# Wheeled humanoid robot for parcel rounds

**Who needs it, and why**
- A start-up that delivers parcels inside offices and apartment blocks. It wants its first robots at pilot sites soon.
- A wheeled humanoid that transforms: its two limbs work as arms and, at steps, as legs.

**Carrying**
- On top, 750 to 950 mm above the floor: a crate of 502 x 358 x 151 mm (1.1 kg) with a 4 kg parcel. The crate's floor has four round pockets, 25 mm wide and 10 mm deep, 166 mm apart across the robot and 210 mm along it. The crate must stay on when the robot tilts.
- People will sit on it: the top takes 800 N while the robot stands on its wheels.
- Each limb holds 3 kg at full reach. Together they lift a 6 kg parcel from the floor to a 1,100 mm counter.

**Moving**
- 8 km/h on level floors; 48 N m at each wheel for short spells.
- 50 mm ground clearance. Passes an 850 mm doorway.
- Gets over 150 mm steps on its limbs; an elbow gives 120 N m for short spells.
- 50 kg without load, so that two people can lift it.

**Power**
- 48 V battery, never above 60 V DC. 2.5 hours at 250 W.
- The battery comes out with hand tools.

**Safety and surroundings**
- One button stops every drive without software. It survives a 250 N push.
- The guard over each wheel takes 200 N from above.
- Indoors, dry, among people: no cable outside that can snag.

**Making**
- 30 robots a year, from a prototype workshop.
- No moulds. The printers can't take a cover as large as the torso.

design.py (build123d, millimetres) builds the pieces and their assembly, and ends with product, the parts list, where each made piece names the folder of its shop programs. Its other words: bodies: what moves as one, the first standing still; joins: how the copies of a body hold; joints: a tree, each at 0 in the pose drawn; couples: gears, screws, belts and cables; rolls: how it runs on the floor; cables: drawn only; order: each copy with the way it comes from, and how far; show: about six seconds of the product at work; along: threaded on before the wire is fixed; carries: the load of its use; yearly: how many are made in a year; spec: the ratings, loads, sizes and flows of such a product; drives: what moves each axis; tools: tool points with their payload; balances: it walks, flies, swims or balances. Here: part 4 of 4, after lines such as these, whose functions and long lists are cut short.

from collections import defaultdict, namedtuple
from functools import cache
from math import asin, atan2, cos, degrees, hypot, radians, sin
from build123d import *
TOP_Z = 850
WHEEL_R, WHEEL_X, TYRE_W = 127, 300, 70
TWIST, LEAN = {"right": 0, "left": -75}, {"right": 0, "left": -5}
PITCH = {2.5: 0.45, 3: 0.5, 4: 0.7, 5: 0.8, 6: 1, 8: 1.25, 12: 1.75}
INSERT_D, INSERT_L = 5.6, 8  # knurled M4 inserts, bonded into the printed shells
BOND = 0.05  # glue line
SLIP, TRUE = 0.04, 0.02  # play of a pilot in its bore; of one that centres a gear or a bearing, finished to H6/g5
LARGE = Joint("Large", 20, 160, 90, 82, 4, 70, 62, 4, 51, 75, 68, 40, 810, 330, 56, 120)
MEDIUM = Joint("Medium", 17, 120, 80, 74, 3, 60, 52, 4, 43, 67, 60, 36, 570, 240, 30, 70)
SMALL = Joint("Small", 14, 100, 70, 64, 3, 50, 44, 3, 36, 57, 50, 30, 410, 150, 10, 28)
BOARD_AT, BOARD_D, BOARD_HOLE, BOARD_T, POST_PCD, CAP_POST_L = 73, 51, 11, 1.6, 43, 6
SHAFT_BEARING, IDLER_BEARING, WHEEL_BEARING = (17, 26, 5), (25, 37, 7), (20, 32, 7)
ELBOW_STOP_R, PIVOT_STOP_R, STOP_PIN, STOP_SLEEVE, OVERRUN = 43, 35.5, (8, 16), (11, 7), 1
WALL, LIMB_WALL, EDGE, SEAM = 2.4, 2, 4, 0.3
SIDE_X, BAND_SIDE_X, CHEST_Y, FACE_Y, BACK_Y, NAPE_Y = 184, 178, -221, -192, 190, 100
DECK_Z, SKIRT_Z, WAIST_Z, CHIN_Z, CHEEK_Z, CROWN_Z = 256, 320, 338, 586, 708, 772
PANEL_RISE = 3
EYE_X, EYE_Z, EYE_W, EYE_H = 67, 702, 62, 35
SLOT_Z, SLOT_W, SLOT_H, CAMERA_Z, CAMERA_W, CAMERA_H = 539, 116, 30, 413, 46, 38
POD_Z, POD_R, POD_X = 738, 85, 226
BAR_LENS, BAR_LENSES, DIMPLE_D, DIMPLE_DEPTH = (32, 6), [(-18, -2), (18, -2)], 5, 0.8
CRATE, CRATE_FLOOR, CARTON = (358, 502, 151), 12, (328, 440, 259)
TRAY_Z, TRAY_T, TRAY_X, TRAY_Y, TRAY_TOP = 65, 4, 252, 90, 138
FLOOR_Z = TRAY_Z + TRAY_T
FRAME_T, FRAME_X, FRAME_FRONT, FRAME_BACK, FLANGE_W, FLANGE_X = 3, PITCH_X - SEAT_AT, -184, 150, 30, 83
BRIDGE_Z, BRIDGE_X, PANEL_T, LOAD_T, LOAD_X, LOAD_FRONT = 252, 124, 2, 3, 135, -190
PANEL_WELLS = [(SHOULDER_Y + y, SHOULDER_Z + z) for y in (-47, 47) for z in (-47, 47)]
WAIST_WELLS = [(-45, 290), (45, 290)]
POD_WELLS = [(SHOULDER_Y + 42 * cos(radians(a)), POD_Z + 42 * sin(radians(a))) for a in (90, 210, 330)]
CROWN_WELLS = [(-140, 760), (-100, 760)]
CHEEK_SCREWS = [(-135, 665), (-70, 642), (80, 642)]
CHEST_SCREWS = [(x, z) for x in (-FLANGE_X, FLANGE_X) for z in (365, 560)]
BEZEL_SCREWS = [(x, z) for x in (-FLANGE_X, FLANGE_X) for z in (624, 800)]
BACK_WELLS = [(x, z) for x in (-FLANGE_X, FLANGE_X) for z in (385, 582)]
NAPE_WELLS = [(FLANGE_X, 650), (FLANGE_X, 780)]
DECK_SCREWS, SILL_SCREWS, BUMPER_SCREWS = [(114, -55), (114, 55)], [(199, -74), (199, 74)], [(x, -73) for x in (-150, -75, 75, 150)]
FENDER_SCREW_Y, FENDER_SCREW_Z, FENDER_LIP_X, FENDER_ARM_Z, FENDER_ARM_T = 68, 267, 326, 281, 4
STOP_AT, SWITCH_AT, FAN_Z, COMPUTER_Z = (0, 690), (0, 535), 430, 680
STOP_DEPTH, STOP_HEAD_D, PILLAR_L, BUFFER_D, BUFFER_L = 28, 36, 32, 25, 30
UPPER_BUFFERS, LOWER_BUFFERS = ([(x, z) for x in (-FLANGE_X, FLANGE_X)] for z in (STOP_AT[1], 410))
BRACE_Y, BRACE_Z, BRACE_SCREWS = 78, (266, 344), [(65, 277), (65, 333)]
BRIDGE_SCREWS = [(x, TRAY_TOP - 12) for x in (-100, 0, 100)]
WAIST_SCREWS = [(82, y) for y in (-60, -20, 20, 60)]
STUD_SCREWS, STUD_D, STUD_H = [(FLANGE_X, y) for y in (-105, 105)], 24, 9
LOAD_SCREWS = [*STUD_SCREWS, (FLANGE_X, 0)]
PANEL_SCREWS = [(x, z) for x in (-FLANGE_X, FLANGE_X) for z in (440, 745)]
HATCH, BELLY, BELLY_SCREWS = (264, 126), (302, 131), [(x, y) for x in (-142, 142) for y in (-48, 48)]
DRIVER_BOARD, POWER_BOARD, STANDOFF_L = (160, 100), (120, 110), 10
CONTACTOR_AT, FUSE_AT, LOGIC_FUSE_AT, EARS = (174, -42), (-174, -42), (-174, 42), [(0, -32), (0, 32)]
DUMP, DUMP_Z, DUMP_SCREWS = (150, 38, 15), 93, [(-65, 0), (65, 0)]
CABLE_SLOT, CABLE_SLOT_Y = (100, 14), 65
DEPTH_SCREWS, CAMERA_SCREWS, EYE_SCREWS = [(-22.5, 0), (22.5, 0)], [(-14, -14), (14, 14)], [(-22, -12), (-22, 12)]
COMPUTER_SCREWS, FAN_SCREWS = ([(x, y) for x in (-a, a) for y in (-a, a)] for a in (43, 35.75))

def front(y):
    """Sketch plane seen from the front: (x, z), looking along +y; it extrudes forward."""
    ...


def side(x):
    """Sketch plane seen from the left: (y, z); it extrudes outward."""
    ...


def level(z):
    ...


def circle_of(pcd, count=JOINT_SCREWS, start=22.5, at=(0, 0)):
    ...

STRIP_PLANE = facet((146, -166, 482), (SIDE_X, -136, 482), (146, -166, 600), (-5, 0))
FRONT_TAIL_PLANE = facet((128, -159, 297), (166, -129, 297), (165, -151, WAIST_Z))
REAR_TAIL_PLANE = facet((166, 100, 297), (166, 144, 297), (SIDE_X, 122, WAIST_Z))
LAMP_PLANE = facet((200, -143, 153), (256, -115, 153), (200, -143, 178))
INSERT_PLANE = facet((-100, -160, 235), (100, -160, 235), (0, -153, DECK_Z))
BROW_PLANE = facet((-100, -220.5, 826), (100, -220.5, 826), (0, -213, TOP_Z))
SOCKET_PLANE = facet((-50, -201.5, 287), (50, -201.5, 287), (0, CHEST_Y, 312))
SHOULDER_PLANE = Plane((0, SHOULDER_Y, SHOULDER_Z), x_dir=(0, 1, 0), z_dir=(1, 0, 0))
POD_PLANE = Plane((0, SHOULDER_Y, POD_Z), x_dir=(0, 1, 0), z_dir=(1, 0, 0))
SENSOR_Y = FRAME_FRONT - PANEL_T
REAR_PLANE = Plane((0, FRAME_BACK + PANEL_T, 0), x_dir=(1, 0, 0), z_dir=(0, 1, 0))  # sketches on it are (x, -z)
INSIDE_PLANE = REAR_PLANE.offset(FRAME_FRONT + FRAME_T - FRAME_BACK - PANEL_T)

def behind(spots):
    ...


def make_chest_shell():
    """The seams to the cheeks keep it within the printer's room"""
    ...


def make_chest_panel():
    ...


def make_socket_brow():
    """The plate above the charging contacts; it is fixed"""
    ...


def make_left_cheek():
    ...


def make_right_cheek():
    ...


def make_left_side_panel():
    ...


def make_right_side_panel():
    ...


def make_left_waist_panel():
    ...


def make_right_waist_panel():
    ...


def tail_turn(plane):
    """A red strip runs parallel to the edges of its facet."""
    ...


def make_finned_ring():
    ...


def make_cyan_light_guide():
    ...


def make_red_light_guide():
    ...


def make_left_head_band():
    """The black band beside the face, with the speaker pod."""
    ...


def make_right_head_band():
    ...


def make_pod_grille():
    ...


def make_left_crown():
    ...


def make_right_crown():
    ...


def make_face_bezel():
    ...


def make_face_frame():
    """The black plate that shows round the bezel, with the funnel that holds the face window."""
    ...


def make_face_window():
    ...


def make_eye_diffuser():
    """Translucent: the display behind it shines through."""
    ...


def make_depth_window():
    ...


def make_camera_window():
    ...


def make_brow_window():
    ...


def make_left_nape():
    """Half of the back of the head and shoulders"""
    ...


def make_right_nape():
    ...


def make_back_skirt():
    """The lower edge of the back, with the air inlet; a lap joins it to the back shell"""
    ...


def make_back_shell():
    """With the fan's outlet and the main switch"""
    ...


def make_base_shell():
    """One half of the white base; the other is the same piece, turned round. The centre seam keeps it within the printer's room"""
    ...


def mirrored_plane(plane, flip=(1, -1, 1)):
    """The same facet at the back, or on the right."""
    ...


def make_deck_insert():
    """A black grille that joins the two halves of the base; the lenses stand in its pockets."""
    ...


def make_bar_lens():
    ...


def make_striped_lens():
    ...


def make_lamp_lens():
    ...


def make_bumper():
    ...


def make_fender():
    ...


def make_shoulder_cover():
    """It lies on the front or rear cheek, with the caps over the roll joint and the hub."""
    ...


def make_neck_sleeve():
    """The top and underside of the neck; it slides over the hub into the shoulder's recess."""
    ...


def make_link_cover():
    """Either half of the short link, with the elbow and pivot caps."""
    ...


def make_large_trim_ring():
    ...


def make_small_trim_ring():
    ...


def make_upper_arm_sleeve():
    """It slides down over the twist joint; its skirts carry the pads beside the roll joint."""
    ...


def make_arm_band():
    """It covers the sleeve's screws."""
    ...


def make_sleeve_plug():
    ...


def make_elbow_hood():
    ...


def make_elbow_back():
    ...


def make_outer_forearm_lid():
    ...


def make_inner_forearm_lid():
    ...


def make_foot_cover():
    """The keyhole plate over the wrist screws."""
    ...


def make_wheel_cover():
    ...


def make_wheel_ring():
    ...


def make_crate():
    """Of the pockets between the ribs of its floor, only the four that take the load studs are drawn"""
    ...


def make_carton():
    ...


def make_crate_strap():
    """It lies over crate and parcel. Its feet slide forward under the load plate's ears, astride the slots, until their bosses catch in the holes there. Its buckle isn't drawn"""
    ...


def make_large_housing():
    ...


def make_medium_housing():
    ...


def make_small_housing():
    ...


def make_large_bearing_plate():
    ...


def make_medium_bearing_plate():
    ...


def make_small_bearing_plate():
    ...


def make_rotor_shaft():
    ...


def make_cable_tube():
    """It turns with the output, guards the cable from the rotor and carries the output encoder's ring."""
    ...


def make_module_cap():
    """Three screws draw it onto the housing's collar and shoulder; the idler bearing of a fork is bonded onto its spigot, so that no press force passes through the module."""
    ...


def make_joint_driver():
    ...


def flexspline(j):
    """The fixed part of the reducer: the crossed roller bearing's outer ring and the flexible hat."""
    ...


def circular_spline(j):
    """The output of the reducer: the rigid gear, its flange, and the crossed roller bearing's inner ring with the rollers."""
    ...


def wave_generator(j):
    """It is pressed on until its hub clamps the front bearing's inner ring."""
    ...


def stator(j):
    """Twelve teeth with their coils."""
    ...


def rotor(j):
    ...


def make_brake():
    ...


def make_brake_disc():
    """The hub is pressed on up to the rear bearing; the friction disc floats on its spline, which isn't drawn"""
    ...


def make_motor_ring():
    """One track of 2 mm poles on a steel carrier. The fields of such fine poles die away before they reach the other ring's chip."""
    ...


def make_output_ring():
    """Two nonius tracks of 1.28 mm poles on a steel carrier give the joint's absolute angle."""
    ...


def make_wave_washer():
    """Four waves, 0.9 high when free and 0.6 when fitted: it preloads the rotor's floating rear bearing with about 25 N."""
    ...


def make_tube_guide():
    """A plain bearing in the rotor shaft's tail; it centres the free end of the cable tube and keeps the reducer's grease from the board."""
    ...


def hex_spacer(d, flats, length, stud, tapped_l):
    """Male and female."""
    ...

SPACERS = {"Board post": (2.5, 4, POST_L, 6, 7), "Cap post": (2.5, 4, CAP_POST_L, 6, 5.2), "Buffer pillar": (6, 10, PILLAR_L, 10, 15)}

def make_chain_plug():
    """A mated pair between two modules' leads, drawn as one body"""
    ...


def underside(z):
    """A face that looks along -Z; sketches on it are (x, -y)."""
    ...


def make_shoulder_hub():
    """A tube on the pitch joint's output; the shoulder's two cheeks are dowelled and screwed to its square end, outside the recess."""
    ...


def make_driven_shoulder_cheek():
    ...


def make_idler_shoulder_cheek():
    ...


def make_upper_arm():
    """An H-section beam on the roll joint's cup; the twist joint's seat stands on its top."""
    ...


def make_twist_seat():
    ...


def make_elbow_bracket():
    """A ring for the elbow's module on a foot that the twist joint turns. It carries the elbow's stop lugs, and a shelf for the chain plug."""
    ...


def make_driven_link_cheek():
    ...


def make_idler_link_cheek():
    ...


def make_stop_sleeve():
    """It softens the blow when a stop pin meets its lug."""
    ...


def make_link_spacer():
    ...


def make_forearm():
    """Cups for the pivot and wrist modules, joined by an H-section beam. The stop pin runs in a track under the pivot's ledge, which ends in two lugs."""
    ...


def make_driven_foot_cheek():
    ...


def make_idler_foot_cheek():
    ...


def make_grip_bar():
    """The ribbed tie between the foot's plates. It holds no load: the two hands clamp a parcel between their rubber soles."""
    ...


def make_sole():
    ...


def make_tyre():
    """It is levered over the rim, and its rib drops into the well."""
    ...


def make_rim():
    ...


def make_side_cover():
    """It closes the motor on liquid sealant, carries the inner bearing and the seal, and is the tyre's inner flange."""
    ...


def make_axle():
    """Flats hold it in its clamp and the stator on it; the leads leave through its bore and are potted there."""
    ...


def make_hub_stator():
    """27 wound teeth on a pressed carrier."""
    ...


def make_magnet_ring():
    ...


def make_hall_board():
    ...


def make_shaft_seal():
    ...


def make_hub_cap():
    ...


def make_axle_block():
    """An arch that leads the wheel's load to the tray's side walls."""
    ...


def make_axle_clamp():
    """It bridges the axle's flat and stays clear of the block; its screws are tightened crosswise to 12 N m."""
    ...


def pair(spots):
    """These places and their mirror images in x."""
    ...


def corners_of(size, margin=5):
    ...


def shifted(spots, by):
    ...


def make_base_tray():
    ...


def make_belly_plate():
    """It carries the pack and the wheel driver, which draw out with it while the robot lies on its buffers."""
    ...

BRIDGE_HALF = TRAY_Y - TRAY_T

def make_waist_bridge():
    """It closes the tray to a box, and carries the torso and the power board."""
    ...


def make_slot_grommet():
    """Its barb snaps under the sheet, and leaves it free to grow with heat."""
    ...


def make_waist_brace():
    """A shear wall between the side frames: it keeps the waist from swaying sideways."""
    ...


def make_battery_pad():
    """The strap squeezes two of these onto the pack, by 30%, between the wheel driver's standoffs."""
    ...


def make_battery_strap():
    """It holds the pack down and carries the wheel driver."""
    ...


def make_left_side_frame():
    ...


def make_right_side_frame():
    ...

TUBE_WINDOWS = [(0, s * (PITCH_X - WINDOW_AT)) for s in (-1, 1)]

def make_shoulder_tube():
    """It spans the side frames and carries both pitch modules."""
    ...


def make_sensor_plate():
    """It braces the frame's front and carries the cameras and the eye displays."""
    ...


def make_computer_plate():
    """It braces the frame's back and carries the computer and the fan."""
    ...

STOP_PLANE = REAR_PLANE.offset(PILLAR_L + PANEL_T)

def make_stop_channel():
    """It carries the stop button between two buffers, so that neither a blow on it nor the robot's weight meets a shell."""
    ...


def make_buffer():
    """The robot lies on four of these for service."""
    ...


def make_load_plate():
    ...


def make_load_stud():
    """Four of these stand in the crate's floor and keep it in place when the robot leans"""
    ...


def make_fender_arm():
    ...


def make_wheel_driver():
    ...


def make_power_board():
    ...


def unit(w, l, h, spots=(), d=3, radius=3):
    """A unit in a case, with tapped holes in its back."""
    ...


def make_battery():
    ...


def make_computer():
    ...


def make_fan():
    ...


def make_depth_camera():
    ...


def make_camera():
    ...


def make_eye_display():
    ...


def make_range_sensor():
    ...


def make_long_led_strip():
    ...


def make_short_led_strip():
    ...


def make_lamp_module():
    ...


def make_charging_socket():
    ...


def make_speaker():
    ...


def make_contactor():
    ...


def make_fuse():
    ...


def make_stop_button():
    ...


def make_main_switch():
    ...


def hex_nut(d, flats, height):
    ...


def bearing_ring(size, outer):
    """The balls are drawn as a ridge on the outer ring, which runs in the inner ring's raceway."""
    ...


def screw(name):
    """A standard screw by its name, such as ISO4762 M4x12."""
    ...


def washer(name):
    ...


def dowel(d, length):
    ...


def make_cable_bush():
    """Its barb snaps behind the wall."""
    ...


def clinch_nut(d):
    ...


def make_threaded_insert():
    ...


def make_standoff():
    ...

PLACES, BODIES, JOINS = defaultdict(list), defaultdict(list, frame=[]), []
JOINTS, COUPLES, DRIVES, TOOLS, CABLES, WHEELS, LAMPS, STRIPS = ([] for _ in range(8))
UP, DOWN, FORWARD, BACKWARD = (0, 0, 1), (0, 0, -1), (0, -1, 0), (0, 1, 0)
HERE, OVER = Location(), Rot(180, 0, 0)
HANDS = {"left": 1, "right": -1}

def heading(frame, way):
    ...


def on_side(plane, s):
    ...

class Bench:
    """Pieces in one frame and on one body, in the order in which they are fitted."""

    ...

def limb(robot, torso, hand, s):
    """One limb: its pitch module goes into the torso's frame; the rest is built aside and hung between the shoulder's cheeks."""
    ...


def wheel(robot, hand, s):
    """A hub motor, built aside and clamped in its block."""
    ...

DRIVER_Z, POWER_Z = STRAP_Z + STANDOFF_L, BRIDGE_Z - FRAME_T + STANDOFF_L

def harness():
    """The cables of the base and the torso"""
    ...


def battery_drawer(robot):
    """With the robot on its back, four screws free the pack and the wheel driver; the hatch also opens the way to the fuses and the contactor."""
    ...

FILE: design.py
def base(robot):
    tray = robot.put("Base tray")
    robot.many("Clinch nut M6", level(FLOOR_Z), BELLY_SCREWS, 4, press=tray)
    for hand, s in HANDS.items():
        wheel(robot, hand, s)
    for piece, at in (("Contactor", CONTACTOR_AT), ("Fuse", FUSE_AT), ("Logic fuse", LOGIC_FUSE_AT)):
        robot.put(piece, Pos(*at, FLOOR_Z), travel=80)
        robot.screws("ISO7380 M4x10", level(FLOOR_Z + 4), shifted(EARS, at), on="Spring washer")
    robot.put("Dump resistor", front(BRIDGE_HALF).location * Pos(0, DUMP_Z), travel=10)
    robot.screws("ISO7380 M4x10", Plane(front(TRAY_Y).location * Pos(0, DUMP_Z) * OVER), DUMP_SCREWS)
    bridge = Bench("bridge")
    sheet = bridge.put("Waist bridge")
    bridge.put("Slot grommet", Pos(0, CABLE_SLOT_Y, BRIDGE_Z), travel=8, snap=sheet)
    bridge.many("Clinch nut M6", underside(BRIDGE_Z - FRAME_T), pair(WAIST_SCREWS), 4, press=sheet)
    bridge.many("Clinch nut M4", underside(BRIDGE_Z - FRAME_T), pair(DECK_SCREWS), 4, press=sheet)
    bridge.many("Standoff", level(BRIDGE_Z - FRAME_T), corners_of(POWER_BOARD), 12, way=DOWN, press=sheet)
    for half in (HERE, Rot(0, 0, 180)):
        bridge.many("Clinch nut M6", Plane(half * front(BRIDGE_HALF - FRAME_T).location), BRIDGE_SCREWS, 4, press=sheet)
    robot.add(bridge, UP, 100)
    for half in (HERE, Rot(0, 0, 180)):
        robot.screws("ISO7380 M6x12", Plane(half * front(-TRAY_Y).location), BRIDGE_SCREWS)
    robot.put("Power board", Pos(0, 0, POWER_Z), travel=6)
    robot.screws("ISO7380 M3x10", level(POWER_Z + BOARD_T), corners_of(POWER_BOARD))

    skirt = Bench("base shell")
    halves = [skirt.put("Base shell", half, (1, 0, 0), 10) for half in (HERE, Rot(0, 0, 180))]
    for half, shell in zip((HERE, Rot(0, 0, 180)), halves):
        skirt.inserts(Plane(half * level(FLOOR_Z).location), SILL_SCREWS, shell)
        insert = skirt.put("Deck insert", half * INSERT_PLANE.location, DOWN, 8, glue=halves[0])
        JOINS.append([insert, halves[1], "glue"])
        for piece, spots in (("Striped lens", [(-73, 0), (73, 0)]), ("Bar lens", BAR_LENSES)):
            skirt.many(piece, Plane(half * INSERT_PLANE.offset(BOND - 1).location), spots, 4, glue=insert)
    for shell, s in zip(halves, (1, -1)):
        for piece, plane in (("Headlamp lens", LAMP_PLANE), ("Tail lamp lens", mirrored_plane(LAMP_PLANE))):
            at = on_side(plane, s).location
            lamp = Bench(f"{piece.lower()} {len(PLACES[piece]) + 1}", at)
            lens = lamp.put(piece, Pos(0, 0, BOND - 2) if (s > 0) == (plane is LAMP_PLANE) else Pos(0, 0, BOND) * OVER, glue=shell)
            lamp.put("Lamp module", Pos(0, 0, -2) * OVER, travel=6, glue=lens)
            skirt.add(lamp, heading(at, UP), 12)
            LAMPS.append(at)
    robot.add(skirt, UP, 230)
    robot.screws("ISO7380 M4x10", level(DECK_Z), pair(DECK_SCREWS), on="Spring washer")
    robot.screws("ISO7380 M4x10", underside(TRAY_Z), pair(SILL_SCREWS))
    for half in (HERE, Rot(0, 0, 180)):
        robot.put("Bumper", half, FORWARD, 90)
        robot.screws("ISO7380 M4x8", Plane(half * underside(TRAY_Z - WALL).location), [(x, -y) for x, y in BUMPER_SCREWS], on="Spring washer")
        robot.put("Fender", half, travel=100)
        robot.screws("ISO7380 M4x8", Plane(half * side(FENDER_LIP_X + 3).location), [(s * FENDER_SCREW_Y, FENDER_SCREW_Z) for s in (-1, 1)], sunk=10, on="Spring washer")


def light(bench, guide, strip, at, panel):
    lens = bench.put(guide, at, DOWN, 8, glue=panel)
    bench.put(strip, at * Pos(0, 0, -1.5 - BOND) * OVER, travel=5, glue=lens)
    STRIPS.append(at)

def shells(robot):
    sensors = Bench("sensor plate")
    sensors.put("Sensor plate")
    for piece, at, spots in (("Depth camera", Pos(0, SLOT_Z), DEPTH_SCREWS), ("Camera", Pos(0, CAMERA_Z), CAMERA_SCREWS), *[("Eye display", Pos(s * EYE_X, EYE_Z) * Rot(0, 0, 90 - 90 * s), EYE_SCREWS) for s in (-1, 1)]):
        sensors.put(piece, front(SENSOR_Y).location * at, travel=6)
        sensors.screws("ISO7380 M3x10", Plane(front(FRAME_FRONT).location * at * OVER), behind(spots), on="Lock washer")
    robot.add(sensors, FORWARD, 10)
    robot.screws("ISO7380 M4x8", front(SENSOR_Y), PANEL_SCREWS)

    face = Bench("face")
    frame = face.put("Face frame")
    window = face.put("Face window", front(-206 - BOND).location * Pos(0, EYE_Z), travel=18, glue=frame)
    face.many("Eye diffuser", front(-206 - BOND), [(s * EYE_X, EYE_Z) for s in (-1, 1)], 22, way=DOWN, glue=window)
    robot.add(face, FORWARD, 20)
    brow = Bench("brow")
    bezel = brow.put("Face bezel")
    brow.inserts(front(FACE_Y), BEZEL_SCREWS, bezel)
    window = brow.put("Brow window", BROW_PLANE.offset(BOND - 2).location, travel=4, glue=bezel)
    brow.put("Range sensor", BROW_PLANE.offset(-2).location * OVER, travel=5, glue=window)
    robot.add(brow, FORWARD, 35)
    robot.screws("ISO4762 M4x16", INSIDE_PLANE, behind(BEZEL_SCREWS), sunk=FRAME_BACK - FRAME_FRONT)

    chest = Bench("chest")
    shell = chest.put("Chest shell")
    chest.inserts(front(SENSOR_Y), CHEST_SCREWS, shell)
    panel = chest.put("Chest panel", way=FORWARD, travel=5, glue=shell)
    chest.put("Camera window", front(CHEST_Y - PANEL_RISE - BOND).location * Pos(0, CAMERA_Z), travel=5, glue=panel)
    chest.put("Depth window", front(CHEST_Y + 2 - BOND).location * Pos(0, SLOT_Z), travel=4, glue=shell)
    chest.put("Socket brow", SOCKET_PLANE.location, travel=4, glue=shell)
    chest.put("Charging socket", SOCKET_PLANE.location * Pos(0, -12, BOND - 10), travel=12, glue=shell)
    robot.add(chest, FORWARD, 60)
    robot.screws("ISO4762 M4x12", INSIDE_PLANE, behind(CHEST_SCREWS), sunk=FRAME_BACK - FRAME_FRONT)

    for hand, s in HANDS.items():
        Hand, out, web = hand.capitalize(), (s, 0, 0), on_side(side(FRAME_X + 3), s)
        flank = lambda spots: [(s * y, z) for y, z in spots]
        waist, wall, head, cheek = (Bench(f"{hand} {name}") for name in ("waist", "side", "head band", "cheek"))
        panel = waist.put(f"{Hand} waist panel")
        for plane in (FRONT_TAIL_PLANE, REAR_TAIL_PLANE):
            light(waist, "Red light guide", "Short LED strip", on_side(plane, s).location * Rot(0, 0, s * tail_turn(plane)), panel)
        robot.add(waist, out, 70)
        robot.screws("ISO7380 M4x10", web, flank(WAIST_WELLS), sunk=62, on="Spring washer")
        panel = wall.put(f"{Hand} side panel")
        light(wall, "Cyan light guide", "Long LED strip", on_side(STRIP_PLANE, s).location * Rot(0, 0, 90), panel)
        wall.put("Finned ring", on_side(SHOULDER_PLANE, s).location, travel=30, glue=panel)
        robot.add(wall, out, 60)
        robot.screws("ISO7380 M4x10", web, flank(PANEL_WELLS), sunk=26, on="Spring washer")
        robot.put(f"{Hand} crown", way=out, travel=80)
        robot.screws("ISO7380 M4x10", web, flank(CROWN_WELLS), sunk=70, on="Spring washer")
        band, pod = head.put(f"{Hand} head band"), on_side(POD_PLANE, s).location
        head.put("Speaker", pod * Pos(0, 0, POD_X - 5 - BOND), DOWN, 125, glue=band)
        cheek.inserts(on_side(side(BAND_SIDE_X), s), flank(CHEEK_SCREWS), cheek.put(f"{Hand} cheek"))
        head.add(cheek, out, 50)
        head.screws("ISO7380 M4x10", mirrored_plane(on_side(side(BAND_SIDE_X - WALL), s), (-1, 1, 1)).offset(-2 * (BAND_SIDE_X - WALL)), [(-s * y, z) for y, z in CHEEK_SCREWS])
        robot.add(head, out, 100)
        robot.screws("ISO7380 M4x10", web, flank(POD_WELLS), sunk=124, on="Spring washer")
        grille = robot.put("Pod grille", pod * Pos(0, 0, POD_X - 3 + BOND), travel=6, glue=band)
        robot.put("Small trim ring", pod * Pos(0, 0, POD_X - 0.5 + 2 * BOND), travel=4, glue=grille)

    rack = Bench("computer plate")
    rack.put("Computer plate")
    for piece, z, spots, standard, on in (("Computer", COMPUTER_Z, COMPUTER_SCREWS, "ISO7380 M4x10", "Lock washer"), ("Fan", FAN_Z, FAN_SCREWS, "ISO4762 M4x35", None)):
        rack.put(piece, front(FRAME_BACK).location * Pos(0, z), travel=6)
        rack.screws(standard, REAR_PLANE, behind(shifted(spots, (0, z))), on=on)
    rack.many("Fan nut", front(FRAME_BACK - 25), shifted(FAN_SCREWS, (0, FAN_Z)), 10)
    robot.add(rack, BACKWARD, 75)
    robot.screws("ISO7380 M4x8", REAR_PLANE, behind(PANEL_SCREWS))
    robot.many("Buffer pillar", REAR_PLANE, behind(UPPER_BUFFERS + LOWER_BUFFERS), 12)
    stop, at = Bench("stop"), STOP_PLANE.location * Pos(behind([STOP_AT])[0])
    stop.put("Stop channel")
    stop.put("Stop button", at, travel=STOP_DEPTH + 2)
    stop.put("Stop button nut", at * Pos(0, 0, -PANEL_T) * OVER, travel=STOP_DEPTH)
    robot.add(stop, BACKWARD, 30)
    robot.many("Buffer", STOP_PLANE, behind(UPPER_BUFFERS), 14)
    robot.many("Buffer", REAR_PLANE.offset(PILLAR_L), behind(LOWER_BUFFERS), 14)
    for hand, s in HANDS.items():
        robot.put(f"{hand.capitalize()} nape", way=BACKWARD, travel=80)
        robot.screws("ISO7380 M4x12", REAR_PLANE.offset(3), [(s * x, -z) for x, z in NAPE_WELLS], sunk=36, on="Spring washer")
    back = Bench("back")
    shell = back.put("Back shell")
    back.put("Back skirt", way=FORWARD, travel=50, glue=shell)
    at = Plane((SWITCH_AT[0], BACK_Y, SWITCH_AT[1]), x_dir=(1, 0, 0), z_dir=BACKWARD).location
    back.put("Main switch", at, travel=42)
    back.put("Main switch nut", at * Pos(0, 0, -WALL) * OVER, travel=40)
    robot.add(back, BACKWARD, 70)
    robot.screws("ISO7380 M4x12", REAR_PLANE.offset(3), behind(BACK_WELLS), sunk=36, on="Spring washer")
    top = robot.put("Load plate", travel=8)
    robot.screws("ISO10642 M4x10", level(TOP_Z), pair(LOAD_SCREWS[-1:]))
    robot.many("Load stud", level(TOP_Z), pair(STUD_SCREWS), 5)
    robot.screws("ISO10642 M4x20", level(TOP_Z + STUD_H), pair(STUD_SCREWS))
    return top


def side_frame(hand, s):
    """With the clinch nuts that the shells and plates are screwed to."""
    group, own = Bench(f"{hand} side frame"), lambda spots: [(s * x, z) for x, z in spots if x > 0]
    sheet = group.put(f"{hand.capitalize()} side frame")
    for plane, spots in ((on_side(side(FRAME_T - FRAME_X), -s), [(-s * y, z) for y, z in PANEL_WELLS + WAIST_WELLS + POD_WELLS + CROWN_WELLS]),
                         (underside(TOP_Z - LOAD_T - FRAME_T), behind(own(LOAD_SCREWS))),
                         (INSIDE_PLANE, behind(own(PANEL_SCREWS))),
                         (front(FRAME_BACK - FRAME_T), own(PANEL_SCREWS + BACK_WELLS + NAPE_WELLS))):
        group.many("Clinch nut M4", plane, spots, 4, press=sheet)
    group.many("Clinch nut M6", front(FRAME_BACK - FRAME_T), own(UPPER_BUFFERS + LOWER_BUFFERS), 4, press=sheet)
    return group


def waist_brace(torso):
    group = Bench("waist brace")
    sheet = group.put("Waist brace")
    for s in HANDS.values():
        group.many("Clinch nut M4", on_side(side(FRAME_T + PANEL_T - FRAME_X), -s), [(-s * y, z) for y, z in BRACE_SCREWS], 4, press=sheet)
    torso.add(group, BACKWARD, 60)
    for s in HANDS.values():
        torso.screws("ISO7380 M4x10", on_side(side(FRAME_X), s), [(s * y, z) for y, z in BRACE_SCREWS])


def build():
    robot, torso = Bench("robot"), Bench("torso frame")
    base(robot)
    tube = torso.put("Shoulder tube", SHOULDER_PLANE.location)
    torso.many("Cable bush", Plane(SHOULDER_PLANE.location * side((LARGE.body + SLIP) / 2 + 3).location), TUBE_WINDOWS, 8, snap=tube)
    limbs = []
    for hand, s in HANDS.items():
        torso.add(side_frame(hand, s), (s, 0, 0), 40)
        limbs.append(limb(robot, torso, hand, s))
    waist_brace(torso)
    robot.add(torso, UP, 40)
    robot.screws("ISO4762 M6x12", level(BRIDGE_Z + FRAME_T), pair(WAIST_SCREWS))
    top = shells(robot)
    for hang in limbs:
        hang()
    battery_drawer(robot)
    harness()
    crate = robot.put("Crate", Pos(0, 0, TOP_Z), travel=90, rests=top)
    robot.put("Carton", Pos(0, -12, TOP_Z + CRATE_FLOOR), travel=152, rests=crate)
    robot.put("Crate strap", way=BACKWARD, travel=270, snap=top)
    return robot.steps


ORDER = build()


def copies(piece, shape):
    return [place * shape for place in PLACES[piece]]


if __name__ == "__main__":
    assembly = Compound(children=[
        *copies("Base tray", make_base_tray()),  # Base tray
        *copies("Clinch nut M6", clinch_nut(6)),  # Clinch nut M6
        *copies("Axle", make_axle()),  # Axle
        *copies("Hub stator", make_hub_stator()),  # Hub stator
        *copies("Hall board", make_hall_board()),  # Hall board
        *copies("Bearing 6804 inner", bearing_ring(WHEEL_BEARING, False)),  # Bearing 6804 inner
        *copies("Bearing 6804 outer", bearing_ring(WHEEL_BEARING, True)),  # Bearing 6804 outer
        *copies("Rim", make_rim()),  # Rim
        *copies("Magnet ring", make_magnet_ring()),  # Magnet ring
        *copies("Tyre", make_tyre()),  # Tyre
        *copies("Side cover", make_side_cover()),  # Side cover
        *copies("Shaft seal", make_shaft_seal()),  # Shaft seal
        *copies("Wheel cover", make_wheel_cover()),  # Wheel cover
        *copies("Wheel ring", make_wheel_ring()),  # Wheel ring
        *copies("Hub cap", make_hub_cap()),  # Hub cap
        *copies("Axle block", make_axle_block()),  # Axle block
        *copies("Fender arm", make_fender_arm()),  # Fender arm
        *copies("Axle clamp", make_axle_clamp()),  # Axle clamp
        *copies("Contactor", make_contactor()),  # Contactor
        *copies("Fuse", make_fuse()),  # Fuse
        *copies("Waist bridge", make_waist_bridge()),  # Waist bridge
        *copies("Clinch nut M4", clinch_nut(4)),  # Clinch nut M4
        *copies("Standoff", make_standoff()),  # Standoff
        *copies("Power board", make_power_board()),  # Power board
        *copies("Base shell", make_base_shell()),  # Base shell
        *copies("Threaded insert", make_threaded_insert()),  # Threaded insert
        *copies("Deck insert", make_deck_insert()),  # Deck insert
        *copies("Striped lens", make_striped_lens()),  # Striped lens
        *copies("Bar lens", make_bar_lens()),  # Bar lens
        *copies("Headlamp lens", make_lamp_lens()),  # Headlamp lens
        *copies("Lamp module", make_lamp_module()),  # Lamp module
        *copies("Tail lamp lens", make_lamp_lens()),  # Tail lamp lens
        *copies("Bumper", make_bumper()),  # Bumper
        *copies("Fender", make_fender()),  # Fender
        *copies("Shoulder tube", make_shoulder_tube()),  # Shoulder tube
        *copies("Cable bush", make_cable_bush()),  # Cable bush
        *copies("Left side frame", make_left_side_frame()),  # Left side frame
        *copies("Rotor shaft", make_rotor_shaft()),  # Rotor shaft
        *copies("Tube guide", make_tube_guide()),  # Tube guide
        *copies("Large rotor", rotor(LARGE)),  # Large rotor
        *copies("Bearing 6803 inner", bearing_ring(SHAFT_BEARING, False)),  # Bearing 6803 inner
        *copies("Bearing 6803 outer", bearing_ring(SHAFT_BEARING, True)),  # Bearing 6803 outer
        *copies("Large housing", make_large_housing()),  # Large housing
        *copies("Large stator", stator(LARGE)),  # Large stator
        *copies("Wave washer", make_wave_washer()),  # Wave washer
        *copies("Large bearing plate", make_large_bearing_plate()),  # Large bearing plate
        *copies("Brake", make_brake()),  # Brake
        *copies("Brake disc", make_brake_disc()),  # Brake disc
        *copies("Board post", hex_spacer(*SPACERS["Board post"])),  # Board post
        *copies("Motor encoder ring", make_motor_ring()),  # Motor encoder ring
        *copies("Large flexspline", flexspline(LARGE)),  # Large flexspline
        *copies("Large circular spline", circular_spline(LARGE)),  # Large circular spline
        *copies("Large wave generator", wave_generator(LARGE)),  # Large wave generator
        *copies("Cable tube", make_cable_tube()),  # Cable tube
        *copies("Output encoder ring", make_output_ring()),  # Output encoder ring
        *copies("Joint driver", make_joint_driver()),  # Joint driver
        *copies("Module cap", make_module_cap()),  # Module cap
        *copies("Medium rotor", rotor(MEDIUM)),  # Medium rotor
        *copies("Medium housing", make_medium_housing()),  # Medium housing
        *copies("Medium stator", stator(MEDIUM)),  # Medium stator
        *copies("Medium bearing plate", make_medium_bearing_plate()),  # Medium bearing plate
        *copies("Medium flexspline", flexspline(MEDIUM)),  # Medium flexspline
        *copies("Medium circular spline", circular_spline(MEDIUM)),  # Medium circular spline
        *copies("Medium wave generator", wave_generator(MEDIUM)),  # Medium wave generator
        *copies("Small rotor", rotor(SMALL)),  # Small rotor
        *copies("Small housing", make_small_housing()),  # Small housing
        *copies("Small stator", stator(SMALL)),  # Small stator
        *copies("Small bearing plate", make_small_bearing_plate()),  # Small bearing plate
        *copies("Small flexspline", flexspline(SMALL)),  # Small flexspline
        *copies("Small circular spline", circular_spline(SMALL)),  # Small circular spline
        *copies("Small wave generator", wave_generator(SMALL)),  # Small wave generator
        *copies("Forearm", make_forearm()),  # Forearm
        *copies("Outer forearm lid", make_outer_forearm_lid()),  # Outer forearm lid
        *copies("Inner forearm lid", make_inner_forearm_lid()),  # Inner forearm lid
        *copies("Driven foot cheek", make_driven_foot_cheek()),  # Driven foot cheek
        *copies("Grip bar", make_grip_bar()),  # Grip bar
        *copies("Idler foot cheek", make_idler_foot_cheek()),  # Idler foot cheek
        *copies("Bearing 6805 inner", bearing_ring(IDLER_BEARING, False)),  # Bearing 6805 inner
        *copies("Bearing 6805 outer", bearing_ring(IDLER_BEARING, True)),  # Bearing 6805 outer
        *copies("Foot cover", make_foot_cover()),  # Foot cover
        *copies("Sole", make_sole()),  # Sole
        *copies("Upper arm", make_upper_arm()),  # Upper arm
        *copies("Twist seat", make_twist_seat()),  # Twist seat
        *copies("Upper arm sleeve", make_upper_arm_sleeve()),  # Upper arm sleeve
        *copies("Arm band", make_arm_band()),  # Arm band
        *copies("Sleeve plug", make_sleeve_plug()),  # Sleeve plug
        *copies("Elbow bracket", make_elbow_bracket()),  # Elbow bracket
        *copies("Elbow hood", make_elbow_hood()),  # Elbow hood
        *copies("Elbow back", make_elbow_back()),  # Elbow back
        *copies("Driven link cheek", make_driven_link_cheek()),  # Driven link cheek
        *copies("Link spacer", make_link_spacer()),  # Link spacer
        *copies("Idler link cheek", make_idler_link_cheek()),  # Idler link cheek
        *copies("Link cover", make_link_cover()),  # Link cover
        *copies("Large trim ring", make_large_trim_ring()),  # Large trim ring
        *copies("Small trim ring", make_small_trim_ring()),  # Small trim ring
        *copies("Right side frame", make_right_side_frame()),  # Right side frame
        *copies("Sensor plate", make_sensor_plate()),  # Sensor plate
        *copies("Depth camera", make_depth_camera()),  # Depth camera
        *copies("Camera", make_camera()),  # Camera
        *copies("Eye display", make_eye_display()),  # Eye display
        *copies("Face frame", make_face_frame()),  # Face frame
        *copies("Face window", make_face_window()),  # Face window
        *copies("Eye diffuser", make_eye_diffuser()),  # Eye diffuser
        *copies("Face bezel", make_face_bezel()),  # Face bezel
        *copies("Brow window", make_brow_window()),  # Brow window
        *copies("Range sensor", make_range_sensor()),  # Range sensor
        *copies("Chest shell", make_chest_shell()),  # Chest shell
        *copies("Chest panel", make_chest_panel()),  # Chest panel
        *copies("Camera window", make_camera_window()),  # Camera window
        *copies("Depth window", make_depth_window()),  # Depth window
        *copies("Socket brow", make_socket_brow()),  # Socket brow
        *copies("Charging socket", make_charging_socket()),  # Charging socket
        *copies("Left waist panel", make_left_waist_panel()),  # Left waist panel
        *copies("Red light guide", make_red_light_guide()),  # Red light guide
        *copies("Short LED strip", make_short_led_strip()),  # Short LED strip
        *copies("Left side panel", make_left_side_panel()),  # Left side panel
        *copies("Cyan light guide", make_cyan_light_guide()),  # Cyan light guide
        *copies("Long LED strip", make_long_led_strip()),  # Long LED strip
        *copies("Finned ring", make_finned_ring()),  # Finned ring
        *copies("Left crown", make_left_crown()),  # Left crown
        *copies("Left head band", make_left_head_band()),  # Left head band
        *copies("Speaker", make_speaker()),  # Speaker
        *copies("Left cheek", make_left_cheek()),  # Left cheek
        *copies("Pod grille", make_pod_grille()),  # Pod grille
        *copies("Right waist panel", make_right_waist_panel()),  # Right waist panel
        *copies("Right side panel", make_right_side_panel()),  # Right side panel
        *copies("Right crown", make_right_crown()),  # Right crown
        *copies("Right head band", make_right_head_band()),  # Right head band
        *copies("Right cheek", make_right_cheek()),  # Right cheek
        *copies("Computer plate", make_computer_plate()),  # Computer plate
        *copies("Computer", make_computer()),  # Computer
        *copies("Fan", make_fan()),  # Fan
        *copies("Fan nut", hex_nut(4, 7, 3.2)),  # Fan nut
        *copies("Left nape", make_left_nape()),  # Left nape
        *copies("Right nape", make_right_nape()),  # Right nape
        *copies("Back shell", make_back_shell()),  # Back shell
        *copies("Back skirt", make_back_skirt()),  # Back skirt
        *copies("Stop button", make_stop_button()),  # Stop button
        *copies("Stop button nut", hex_nut(22, 26, 4)),  # Stop button nut
        *copies("Main switch", make_main_switch()),  # Main switch
        *copies("Main switch nut", hex_nut(19, 23, 4)),  # Main switch nut
        *copies("Load plate", make_load_plate()),  # Load plate
        *copies("Shoulder hub", make_shoulder_hub()),  # Shoulder hub
        *copies("Neck sleeve", make_neck_sleeve()),  # Neck sleeve
        *copies("Driven shoulder cheek", make_driven_shoulder_cheek()),  # Driven shoulder cheek
        *copies("Idler shoulder cheek", make_idler_shoulder_cheek()),  # Idler shoulder cheek
        *copies("Shoulder cover", make_shoulder_cover()),  # Shoulder cover
        *copies("Battery strap", make_battery_strap()),  # Battery strap
        *copies("Battery pad", make_battery_pad()),  # Battery pad
        *copies("Belly plate", make_belly_plate()),  # Belly plate
        *copies("Battery", make_battery()),  # Battery
        *copies("Wheel driver", make_wheel_driver()),  # Wheel driver
        *copies("Crate", make_crate()),  # Crate
        *copies("Carton", make_carton()),  # Carton
        *copies("Crate strap", make_crate_strap()),  # Crate strap
        *copies("Cap post", hex_spacer(*SPACERS["Cap post"])),  # Cap post
        *copies("Chain plug", make_chain_plug()),  # Chain plug
        *copies("Logic fuse", make_fuse()),  # Logic fuse
        *copies("Dump resistor", unit(*DUMP, DUMP_SCREWS, 4)),  # Dump resistor
        *copies("Slot grommet", make_slot_grommet()),  # Slot grommet
        *copies("Waist brace", make_waist_brace()),  # Waist brace
        *copies("Buffer pillar", hex_spacer(*SPACERS["Buffer pillar"])),  # Buffer pillar
        *copies("Stop channel", make_stop_channel()),  # Stop channel
        *copies("Buffer", make_buffer()),  # Buffer
        *copies("Load stud", make_load_stud()),  # Load stud
        *copies("Stop sleeve", make_stop_sleeve()),  # Stop sleeve
        *copies("Spring washer M3", washer("Spring washer M3")),  # Spring washer M3
        *copies("Spring washer M4", washer("Spring washer M4")),  # Spring washer M4
        *copies("Lock washer M3", washer("Lock washer M3")),  # Lock washer M3
        *copies("Lock washer M4", washer("Lock washer M4")),  # Lock washer M4
        *copies("Dowel 3x12", dowel(3, 12)),  # Dowel 3x12
        *copies("Dowel 5x10", dowel(5, 10)),  # Dowel 5x10
        *copies("Dowel 8x16", dowel(8, 16)),  # Dowel 8x16
        *copies("Screw ISO4762 M3x20", screw("ISO4762 M3x20")),  # Screw ISO4762 M3x20
        *copies("Screw ISO10642 M4x20", screw("ISO10642 M4x20")),  # Screw ISO10642 M4x20
        *copies("Screw ISO10642 M4x10", screw("ISO10642 M4x10")),  # Screw ISO10642 M4x10
        *copies("Screw ISO4762 M3x12", screw("ISO4762 M3x12")),  # Screw ISO4762 M3x12
        *copies("Screw ISO4762 M3x30", screw("ISO4762 M3x30")),  # Screw ISO4762 M3x30
        *copies("Screw ISO4762 M4x12", screw("ISO4762 M4x12")),  # Screw ISO4762 M4x12
        *copies("Screw ISO4762 M4x16", screw("ISO4762 M4x16")),  # Screw ISO4762 M4x16
        *copies("Screw ISO4762 M4x30", screw("ISO4762 M4x30")),  # Screw ISO4762 M4x30
        *copies("Screw ISO4762 M4x35", screw("ISO4762 M4x35")),  # Screw ISO4762 M4x35
        *copies("Screw ISO4762 M5x16", screw("ISO4762 M5x16")),  # Screw ISO4762 M5x16
        *copies("Screw ISO4762 M6x12", screw("ISO4762 M6x12")),  # Screw ISO4762 M6x12
        *copies("Screw ISO4762 M6x35", screw("ISO4762 M6x35")),  # Screw ISO4762 M6x35
        *copies("Screw ISO4762 M8x25", screw("ISO4762 M8x25")),  # Screw ISO4762 M8x25
        *copies("Screw ISO7380 M2.5x8", screw("ISO7380 M2.5x8")),  # Screw ISO7380 M2.5x8
        *copies("Screw ISO7380 M3x10", screw("ISO7380 M3x10")),  # Screw ISO7380 M3x10
        *copies("Screw ISO7380 M4x10", screw("ISO7380 M4x10")),  # Screw ISO7380 M4x10
        *copies("Screw ISO7380 M4x12", screw("ISO7380 M4x12")),  # Screw ISO7380 M4x12
        *copies("Screw ISO7380 M4x8", screw("ISO7380 M4x8")),  # Screw ISO7380 M4x8
        *copies("Screw ISO7380 M5x12", screw("ISO7380 M5x12")),  # Screw ISO7380 M5x12
        *copies("Screw ISO7380 M6x12", screw("ISO7380 M6x12")),  # Screw ISO7380 M6x12
        *copies("Screw ISO7380 M6x16", screw("ISO7380 M6x16")),  # Screw ISO7380 M6x16
    ])

WHITE, BLACK, GREY, YELLOW = "#f0f0f0 paint", "#1c1c1e paint", "#3a3b3e paint", "#e8c020 paint"
DARK_METAL, BRIGHT = "#232325 anodised aluminium", "aluminium"
MADE = {
    ("resin", WHITE): ["Chest shell", "Chest panel", "Socket brow", "Left cheek", "Right cheek", "Left crown", "Right crown", "Face bezel", "Left nape", "Right nape", "Back shell", "Back skirt", "Base shell", "Arm band", "Striped lens"],
    ("resin", BLACK): ["Left side panel", "Right side panel", "Left waist panel", "Right waist panel", "Left head band", "Right head band", "Pod grille", "Face frame", "Deck insert", "Wheel cover",
                       "Shoulder cover", "Neck sleeve", "Upper arm sleeve", "Elbow hood", "Elbow back", "Link cover", "Outer forearm lid", "Inner forearm lid", "Foot cover"],
    ("ABS", BLACK): ["Bumper"],
    ("ABS", GREY): ["Fender"],
    ("resin", YELLOW): ["Finned ring", "Wheel ring", "Sleeve plug", "Large trim ring", "Small trim ring"],
    ("resin", "#40f0e8 plastic"): ["Cyan light guide", "Eye diffuser"],
    ("resin", "#ff4030 plastic"): ["Red light guide"],
    ("acrylic", "#0c0e10 plastic"): ["Face window", "Depth window", "Camera window"],
    ("acrylic", "#8a8e92 plastic"): ["Brow window"],
    ("acrylic", "#ffffff plastic"): ["Headlamp lens", "Bar lens"],
    ("acrylic", "#c02018 plastic"): ["Tail lamp lens"],
    ("aluminium 6061-T6", BRIGHT): [*(f"{j.name} {piece}" for j in (LARGE, MEDIUM, SMALL) for piece in ("housing", "bearing plate")), "Module cap", "Twist seat", "Shoulder tube", "Shoulder hub", "Elbow bracket", "Axle block", "Rim", "Hub cap", "Load stud"],
    ("aluminium 6061-T6", DARK_METAL): ["Driven shoulder cheek", "Idler shoulder cheek", "Upper arm", "Driven link cheek", "Idler link cheek", "Link spacer", "Forearm", "Driven foot cheek", "Idler foot cheek", "Grip bar", "Side cover"],
    ("aluminium 5052-H32", BRIGHT): ["Waist bridge", "Waist brace", "Battery strap", "Left side frame", "Right side frame", "Sensor plate", "Computer plate"],
    ("aluminium 5052-H32", BLACK): ["Base tray", "Belly plate", "Fender arm"],
    ("aluminium 5052-H32", WHITE): ["Load plate"],
    ("aluminium 5052-H32", YELLOW): ["Stop channel"],
    ("alloy steel 42CrMo4", "blackened steel"): ["Rotor shaft", "Axle"],
    ("stainless steel 304", "stainless steel"): ["Cable tube"],
    ("structural steel S355", "zinc steel"): ["Axle clamp"],
    ("rubber", "black rubber"): ["Sole"],
    ("foam", "black rubber"): ["Battery pad"],
    ("FR4", "green plastic"): ["Joint driver", "Wheel driver", "Power board"],
}


def bought(name, finish, grams, material="steel", **more):
    return {"bought": name, "finish": finish, "material": material, "grams": grams, **more}


def threads(spots, d, z0, z1, male=False, pitch=None):
    return [{"male": male, "d": d, "pitch": pitch or PITCH[d], "from": [x, y, z0], "to": [x, y, z1]} for x, y in spots]


PIECES = {name: {"folder": name.lower().replace(" ", "_"), "material": material, "finish": finish} for (material, finish), names in MADE.items() for name in names}
PIECES["Headlamp lens"]["folder"] = PIECES["Tail lamp lens"]["folder"] = "lamp_lens"
PIECES |= {name: {"bought": name.removeprefix("Screw "), "finish": "blackened steel"} for name in PLACES if name.startswith("Screw ")}
PIECES |= {name: {"bought": name.replace("Dowel", "ISO2338")} for name in PLACES if name.startswith("Dowel ")}
PIECES |= {"Spring washer M3": {"bought": "DIN137 M3"}, "Spring washer M4": bought("curved spring washer 4.3 x 8 x 0.5", "blackened steel", 0.14)}
PIECES |= {f"Lock washer M{d}": bought(f"wedge lock washer M{d}, a bonded pair, stainless", "stainless steel", grams, "stainless steel") for d, grams in ((3, 0.4), (4, 0.5))}
PIECES |= {name: {"bought": f"BEARING {name.split()[1]}"} for name in PLACES if name.startswith("Bearing ")}
for j in (LARGE, MEDIUM, SMALL):
    reducer, motor = f"strain wave reducer with crossed roller bearing and seal, hat type, size {j.gear}, {j.ratio}:1", f"frameless motor {j.stator} mm, 48 V {j.motor_g} W, with thermistor"
    PIECES |= {f"{j.name} flexspline": bought(reducer, "steel", 0.42 * j.gear_g), f"{j.name} wave generator": bought(reducer, "steel", 0.12 * j.gear_g),
               f"{j.name} circular spline": bought(reducer, "steel", 0.46 * j.gear_g, threads=threads(circle_of(j.output_pcd), j.output_screw, 0, -11)),
               f"{j.name} stator": bought(motor, "copper", 0.75 * j.motor_g), f"{j.name} rotor": bought(motor, "nickel", 0.25 * j.motor_g)}
BRAKE, HUB_MOTOR = "spring-applied holding brake 48 x 14, 48 V 6 W, 0.6 N m", "frameless outer-rotor motor 135 x 44, 27 slots, 48 V 600 W, with thermistor"
PIECES |= {
    "Brake": bought(BRAKE, "blackened steel", 100), "Brake disc": bought(BRAKE, "steel", 10),
    "Motor encoder ring": bought("magnetic encoder ring 37 x 17, 27 pole pairs", "dark grey plastic", 10), "Output encoder ring": bought("magnetic nonius encoder ring 29 x 12, 32 and 31 pole pairs", "dark grey plastic", 4),
    "Wave washer": bought("wave spring washer 25.6 x 21.5 x 0.3", "steel", 0.4, flexible=True), "Tube guide": bought("steel-backed PTFE bush 12 x 14 x 5", "steel", 1.5),
    "Chain plug": bought("keyed plug pair, two 30 A and three signal contacts", "yellow plastic", 4, "PA6"), "Slot grommet": bought("snap-in slot grommet for 3 mm sheet", "black plastic", 3, "PA6"),
    "Stop sleeve": bought(f"polyurethane buffer sleeve {STOP_PIN[0]} x {STOP_SLEEVE[0]} x {STOP_SLEEVE[1]}, 90 Shore A", "black rubber", 0.4, "rubber"),
    "Buffer": bought(f"rubber buffer {BUFFER_D} x {BUFFER_L} with an M6 stud", "black rubber", 24, "rubber", threads=threads([(0, 0)], 6, 0, -12, True)),
    "Dump resistor": bought("braking resistor in an aluminium case, 1.5 ohm 100 W", "aluminium", 170, "aluminium", threads=threads(DUMP_SCREWS, 4, 0, 8)),
    "Logic fuse": bought("fuse 58 V 7.5 A in its holder", "black plastic", 40, "PBT-GF30"),
    "Clinch nut M4": {"bought": "CLINCH M4"}, "Clinch nut M6": {"bought": "CLINCH M6"}, "Fan nut": {"bought": "ISO4032 M4"}, "Standoff": {"bought": f"STANDOFF M3x{STANDOFF_L}"},
    "Tyre": bought("solid cellular tyre 10 x 2.75 - 6.5", "black rubber", 1100, "rubber"),
    "Hub stator": bought(HUB_MOTOR, "copper", 1900), "Magnet ring": bought(HUB_MOTOR, "nickel", 780),
    "Hall board": bought("Hall sensor board, three open-collector outputs, 12 V", "green plastic", 6, "FR4"),
    "Threaded insert": bought(f"knurled insert M4 x {INSERT_L}", "brass", 0.9, "brass", threads=threads([(0, 0)], 4, 0, INSERT_L)),
    "Cable bush": bought("split snap bush for a 14 mm hole", "black plastic", 0.6, "PA6"),
    "Shaft seal": bought("lip seal 20 x 28 x 4", "black rubber", 2, "rubber NBR"),
    "Battery": bought("lithium-ion pack 13S5P, 48 V 15 Ah, 60 A, with protection board, thermistor and plug", "#2050a0 plastic", 3400, "ABS"),
    "Contactor": bought("contactor 100 A, 48 V coil", "black plastic", 190, "PBT-GF30"), "Fuse": bought("MIDI fuse 58 V 60 A in its holder", "black plastic", 45, "PBT-GF30"),
    "Computer": bought("embedded computer with CAN and USB, 12 V 25 W", "dark grey paint", 520, "aluminium", threads=threads(COMPUTER_SCREWS, 4, 0, 8)),
    "Fan": bought("fan 80 x 25, 12 V 2 W", "black plastic", 80, "PBT-GF30"),
    "Depth camera": bought("stereo depth camera, USB 5 V 2 W", "aluminium", 72, "aluminium", threads=threads(DEPTH_SCREWS, 3, 0, 8)),
    "Camera": bought("wide-angle camera, USB 5 V 1 W", "black plastic", 35, "ABS", threads=threads(CAMERA_SCREWS, 3, 0, 8)),
    "Eye display": bought("LED matrix display 16 x 8, 5 V 1 W", "black plastic", 30, "ABS", threads=threads(EYE_SCREWS, 3, 0, 8)),
    "Range sensor": bought("time-of-flight sensor module, 5 V 0.1 W", "black plastic", 1, "FR4"),
    "Long LED strip": bought("LED strip, cyan, 12 V 1 W", "white plastic", 3, "FR4"), "Short LED strip": bought("LED strip, red, 12 V 0.3 W", "white plastic", 1, "FR4"),
    "Lamp module": bought("LED lamp module, 12 V 1 W", "white plastic", 14, "aluminium"),
    "Charging socket": bought("magnetic charging socket, 2 poles, 60 V 5 A", "black plastic", 14, "PBT-GF30"),
    "Speaker": bought("loudspeaker 50 mm, 4 ohm 3 W", "black plastic", 45),
    "Crate": bought("stacking crate 500 x 360 x 150", "#3d8fd6 plastic", 1100, "PP", prop=True), "Carton": bought("parcel in a carton", "#c49a6c paint", 4000, "card", prop=True),
    "Crate strap": bought("lashing strap 25 mm with a cam buckle and two milled end feet, to drawing", "black plastic", 110, "PA6"),
}
for (piece, (d, _, length, stud_l, tapped_l)), grams, metal in zip(SPACERS.items(), (1.7, 0.6, 8), ("steel", "steel", "aluminium")):
    PIECES[piece] = bought(f"hexagon spacer M{d} x {length}, male and female", metal, grams, metal, threads=threads([(0, 0)], d, 0, -stud_l, True) + threads([(0, 0)], d, length, length - tapped_l))
for piece, name, d, grams in (("Stop button", "emergency stop button 22 mm, two break contacts, 60 V 3 A", 22, 45), ("Main switch", "latching push switch 19 mm, 60 V 3 A", 19, 22)):
    PIECES[piece] = bought(name, "red plastic" if d == 22 else "stainless steel", grams, "PA6", threads=threads([(0, 0)], d, 0, -12, True, 1))
    PIECES[f"{piece} nut"] = bought(f"panel nut M{d} x 1", "nickel", 5, "brass", threads=threads([(0, 0)], d, 0, 4, pitch=1))


def pose(roll_by=0, **angles):
    move = {f"{hand} {axis}": {"pitch": angle - LEAN[hand], "twist": -s * angle - TWIST[hand]}.get(axis, angle) for hand, s in HANDS.items() for axis, angle in angles.items()}
    return move | {"roll": roll_by}


product = {
    "name": "HFUN-wheeled transformable humanoid robot",
    "yearly": 30,
    "pieces": PIECES,
    "bodies": dict(BODIES),
    # Screws in metal are set with medium thread locker; spring washers take up the creep of plastic under them, and wedge lock washers hold those through 2 mm sheet.
    "joins": JOINS,

    "joints": JOINTS,
    "couples": COUPLES,
    # A shoulder holds the outstretched limb and 3 kg with 72 N m: above its rated torque, so for short spells, which the stator's thermistor ends; half a metre out it holds them for good.
    # On steps the robot swings between both feet and its wheels, with a parcel at most; lifting off asks 76 N m of the elbows. It doesn't walk on one limb, which would need 190 N m.
    # A brake holds 0.6 N m, or 97 N m at a large joint: more than either load, and little enough that 100 N at the foot push a stopped limb away.
    "drives": DRIVES,
    "tools": TOOLS,
    "balances": True,
    "rolls": {"along": [0, -1, 0], "wheels": WHEELS},
    # 48 V bus, 60 A: battery - main fuse - contactor - bolted terminals of the power board, then to the wheel driver (40 A fuse, 4 mm2) and to each limb (25 A fuse, 1.5 mm2 in PTFE), with CAN and the run line alongside.
    # Both wheels at their rating draw 25 A, a limb 17 A on a step and 22 A with all six joints at rated torque and full speed. Above 56 V the power board's chopper sends braking current, up to 40 A in bursts, into the dump resistor through 1.5 mm2 leads.
    # 48 V logic, 7.5 A: main fuse - logic fuse - power board - main switch; the charging socket joins it through a fuse and a diode. Switched off, the board holds itself on until the robot has set its limbs down.
    # 12 V, 5 A: the power board's converter, for the computer, the fan, the LED strips and the run line. 5 V, 3 A: the computer's USB ports, for cameras, eyes and range sensor; it also drives the speakers.
    # Hub motors: three phases, and the lead of the Hall sensors and the thermistor, through the axle to the wheel driver, which also holds the gyroscope and feeds the four lamps.
    # Limb joints: each module's own joint driver feeds its stator and its brake and reads its thermistor (red leads), and reads both encoder rings with chips on its underside.
    # Stop button: it cuts all fourteen drives at once, without software. One contact opens the contactor's coil and the precharge; the other opens the run line, which enables every gate driver and holds every brake off.
    # The limbs then stand braked and the robot no longer balances. Releasing the button starts nothing: the power board waits for the main switch to go off and on.
    # The limbs' cables are loose cores in a sleeve, potted where they leave each board. Ties, and 150 mm of slack at the battery drawer and the back shell, aren't drawn
    "cables": CABLES,
    "order": ORDER,
    "show": [
        {"move": pose(300, pitch=0, roll=25, twist=0, elbow=60, pivot=45, wrist=0), "seconds": 1.2},
        {"move": pose(300, pitch=100, roll=25, twist=90, elbow=135, pivot=45, wrist=-40), "seconds": 1.5},
        {"move": pose(300, pitch=100, roll=12, twist=90, elbow=150, pivot=70, wrist=-25), "seconds": 0.8},
        {"move": pose(0, pitch=55, roll=12, twist=90, elbow=150, pivot=70, wrist=-25), "seconds": 1.2},
        {"move": pose(0, pitch=0, roll=20, twist=0, elbow=135, pivot=45, wrist=60), "seconds": 1.3},
    ],
    # On its wheels only
    "carries": [{"on": ["Load plate-1"], "newtons": 800}],
    "spec": {"grams": 50000 + PIECES["Crate"]["grams"] + PIECES["Carton"]["grams"], "volts": 48, "watts": 250, "run_hours": 2.5,
             "loads": [{"on": "Fender-1", "newtons": 200, "way": DOWN, "at": [WHEEL_X, 0, 286]}, {"on": "Stop button-1", "newtons": 250, "way": FORWARD, "at": [0, STOP_PLANE.origin.Y + 22, STOP_AT[1]]},
                       {"joint": "left wheel", "newton_metres": 48}, {"joint": "left elbow", "newton_metres": LARGE.peak}]},
}
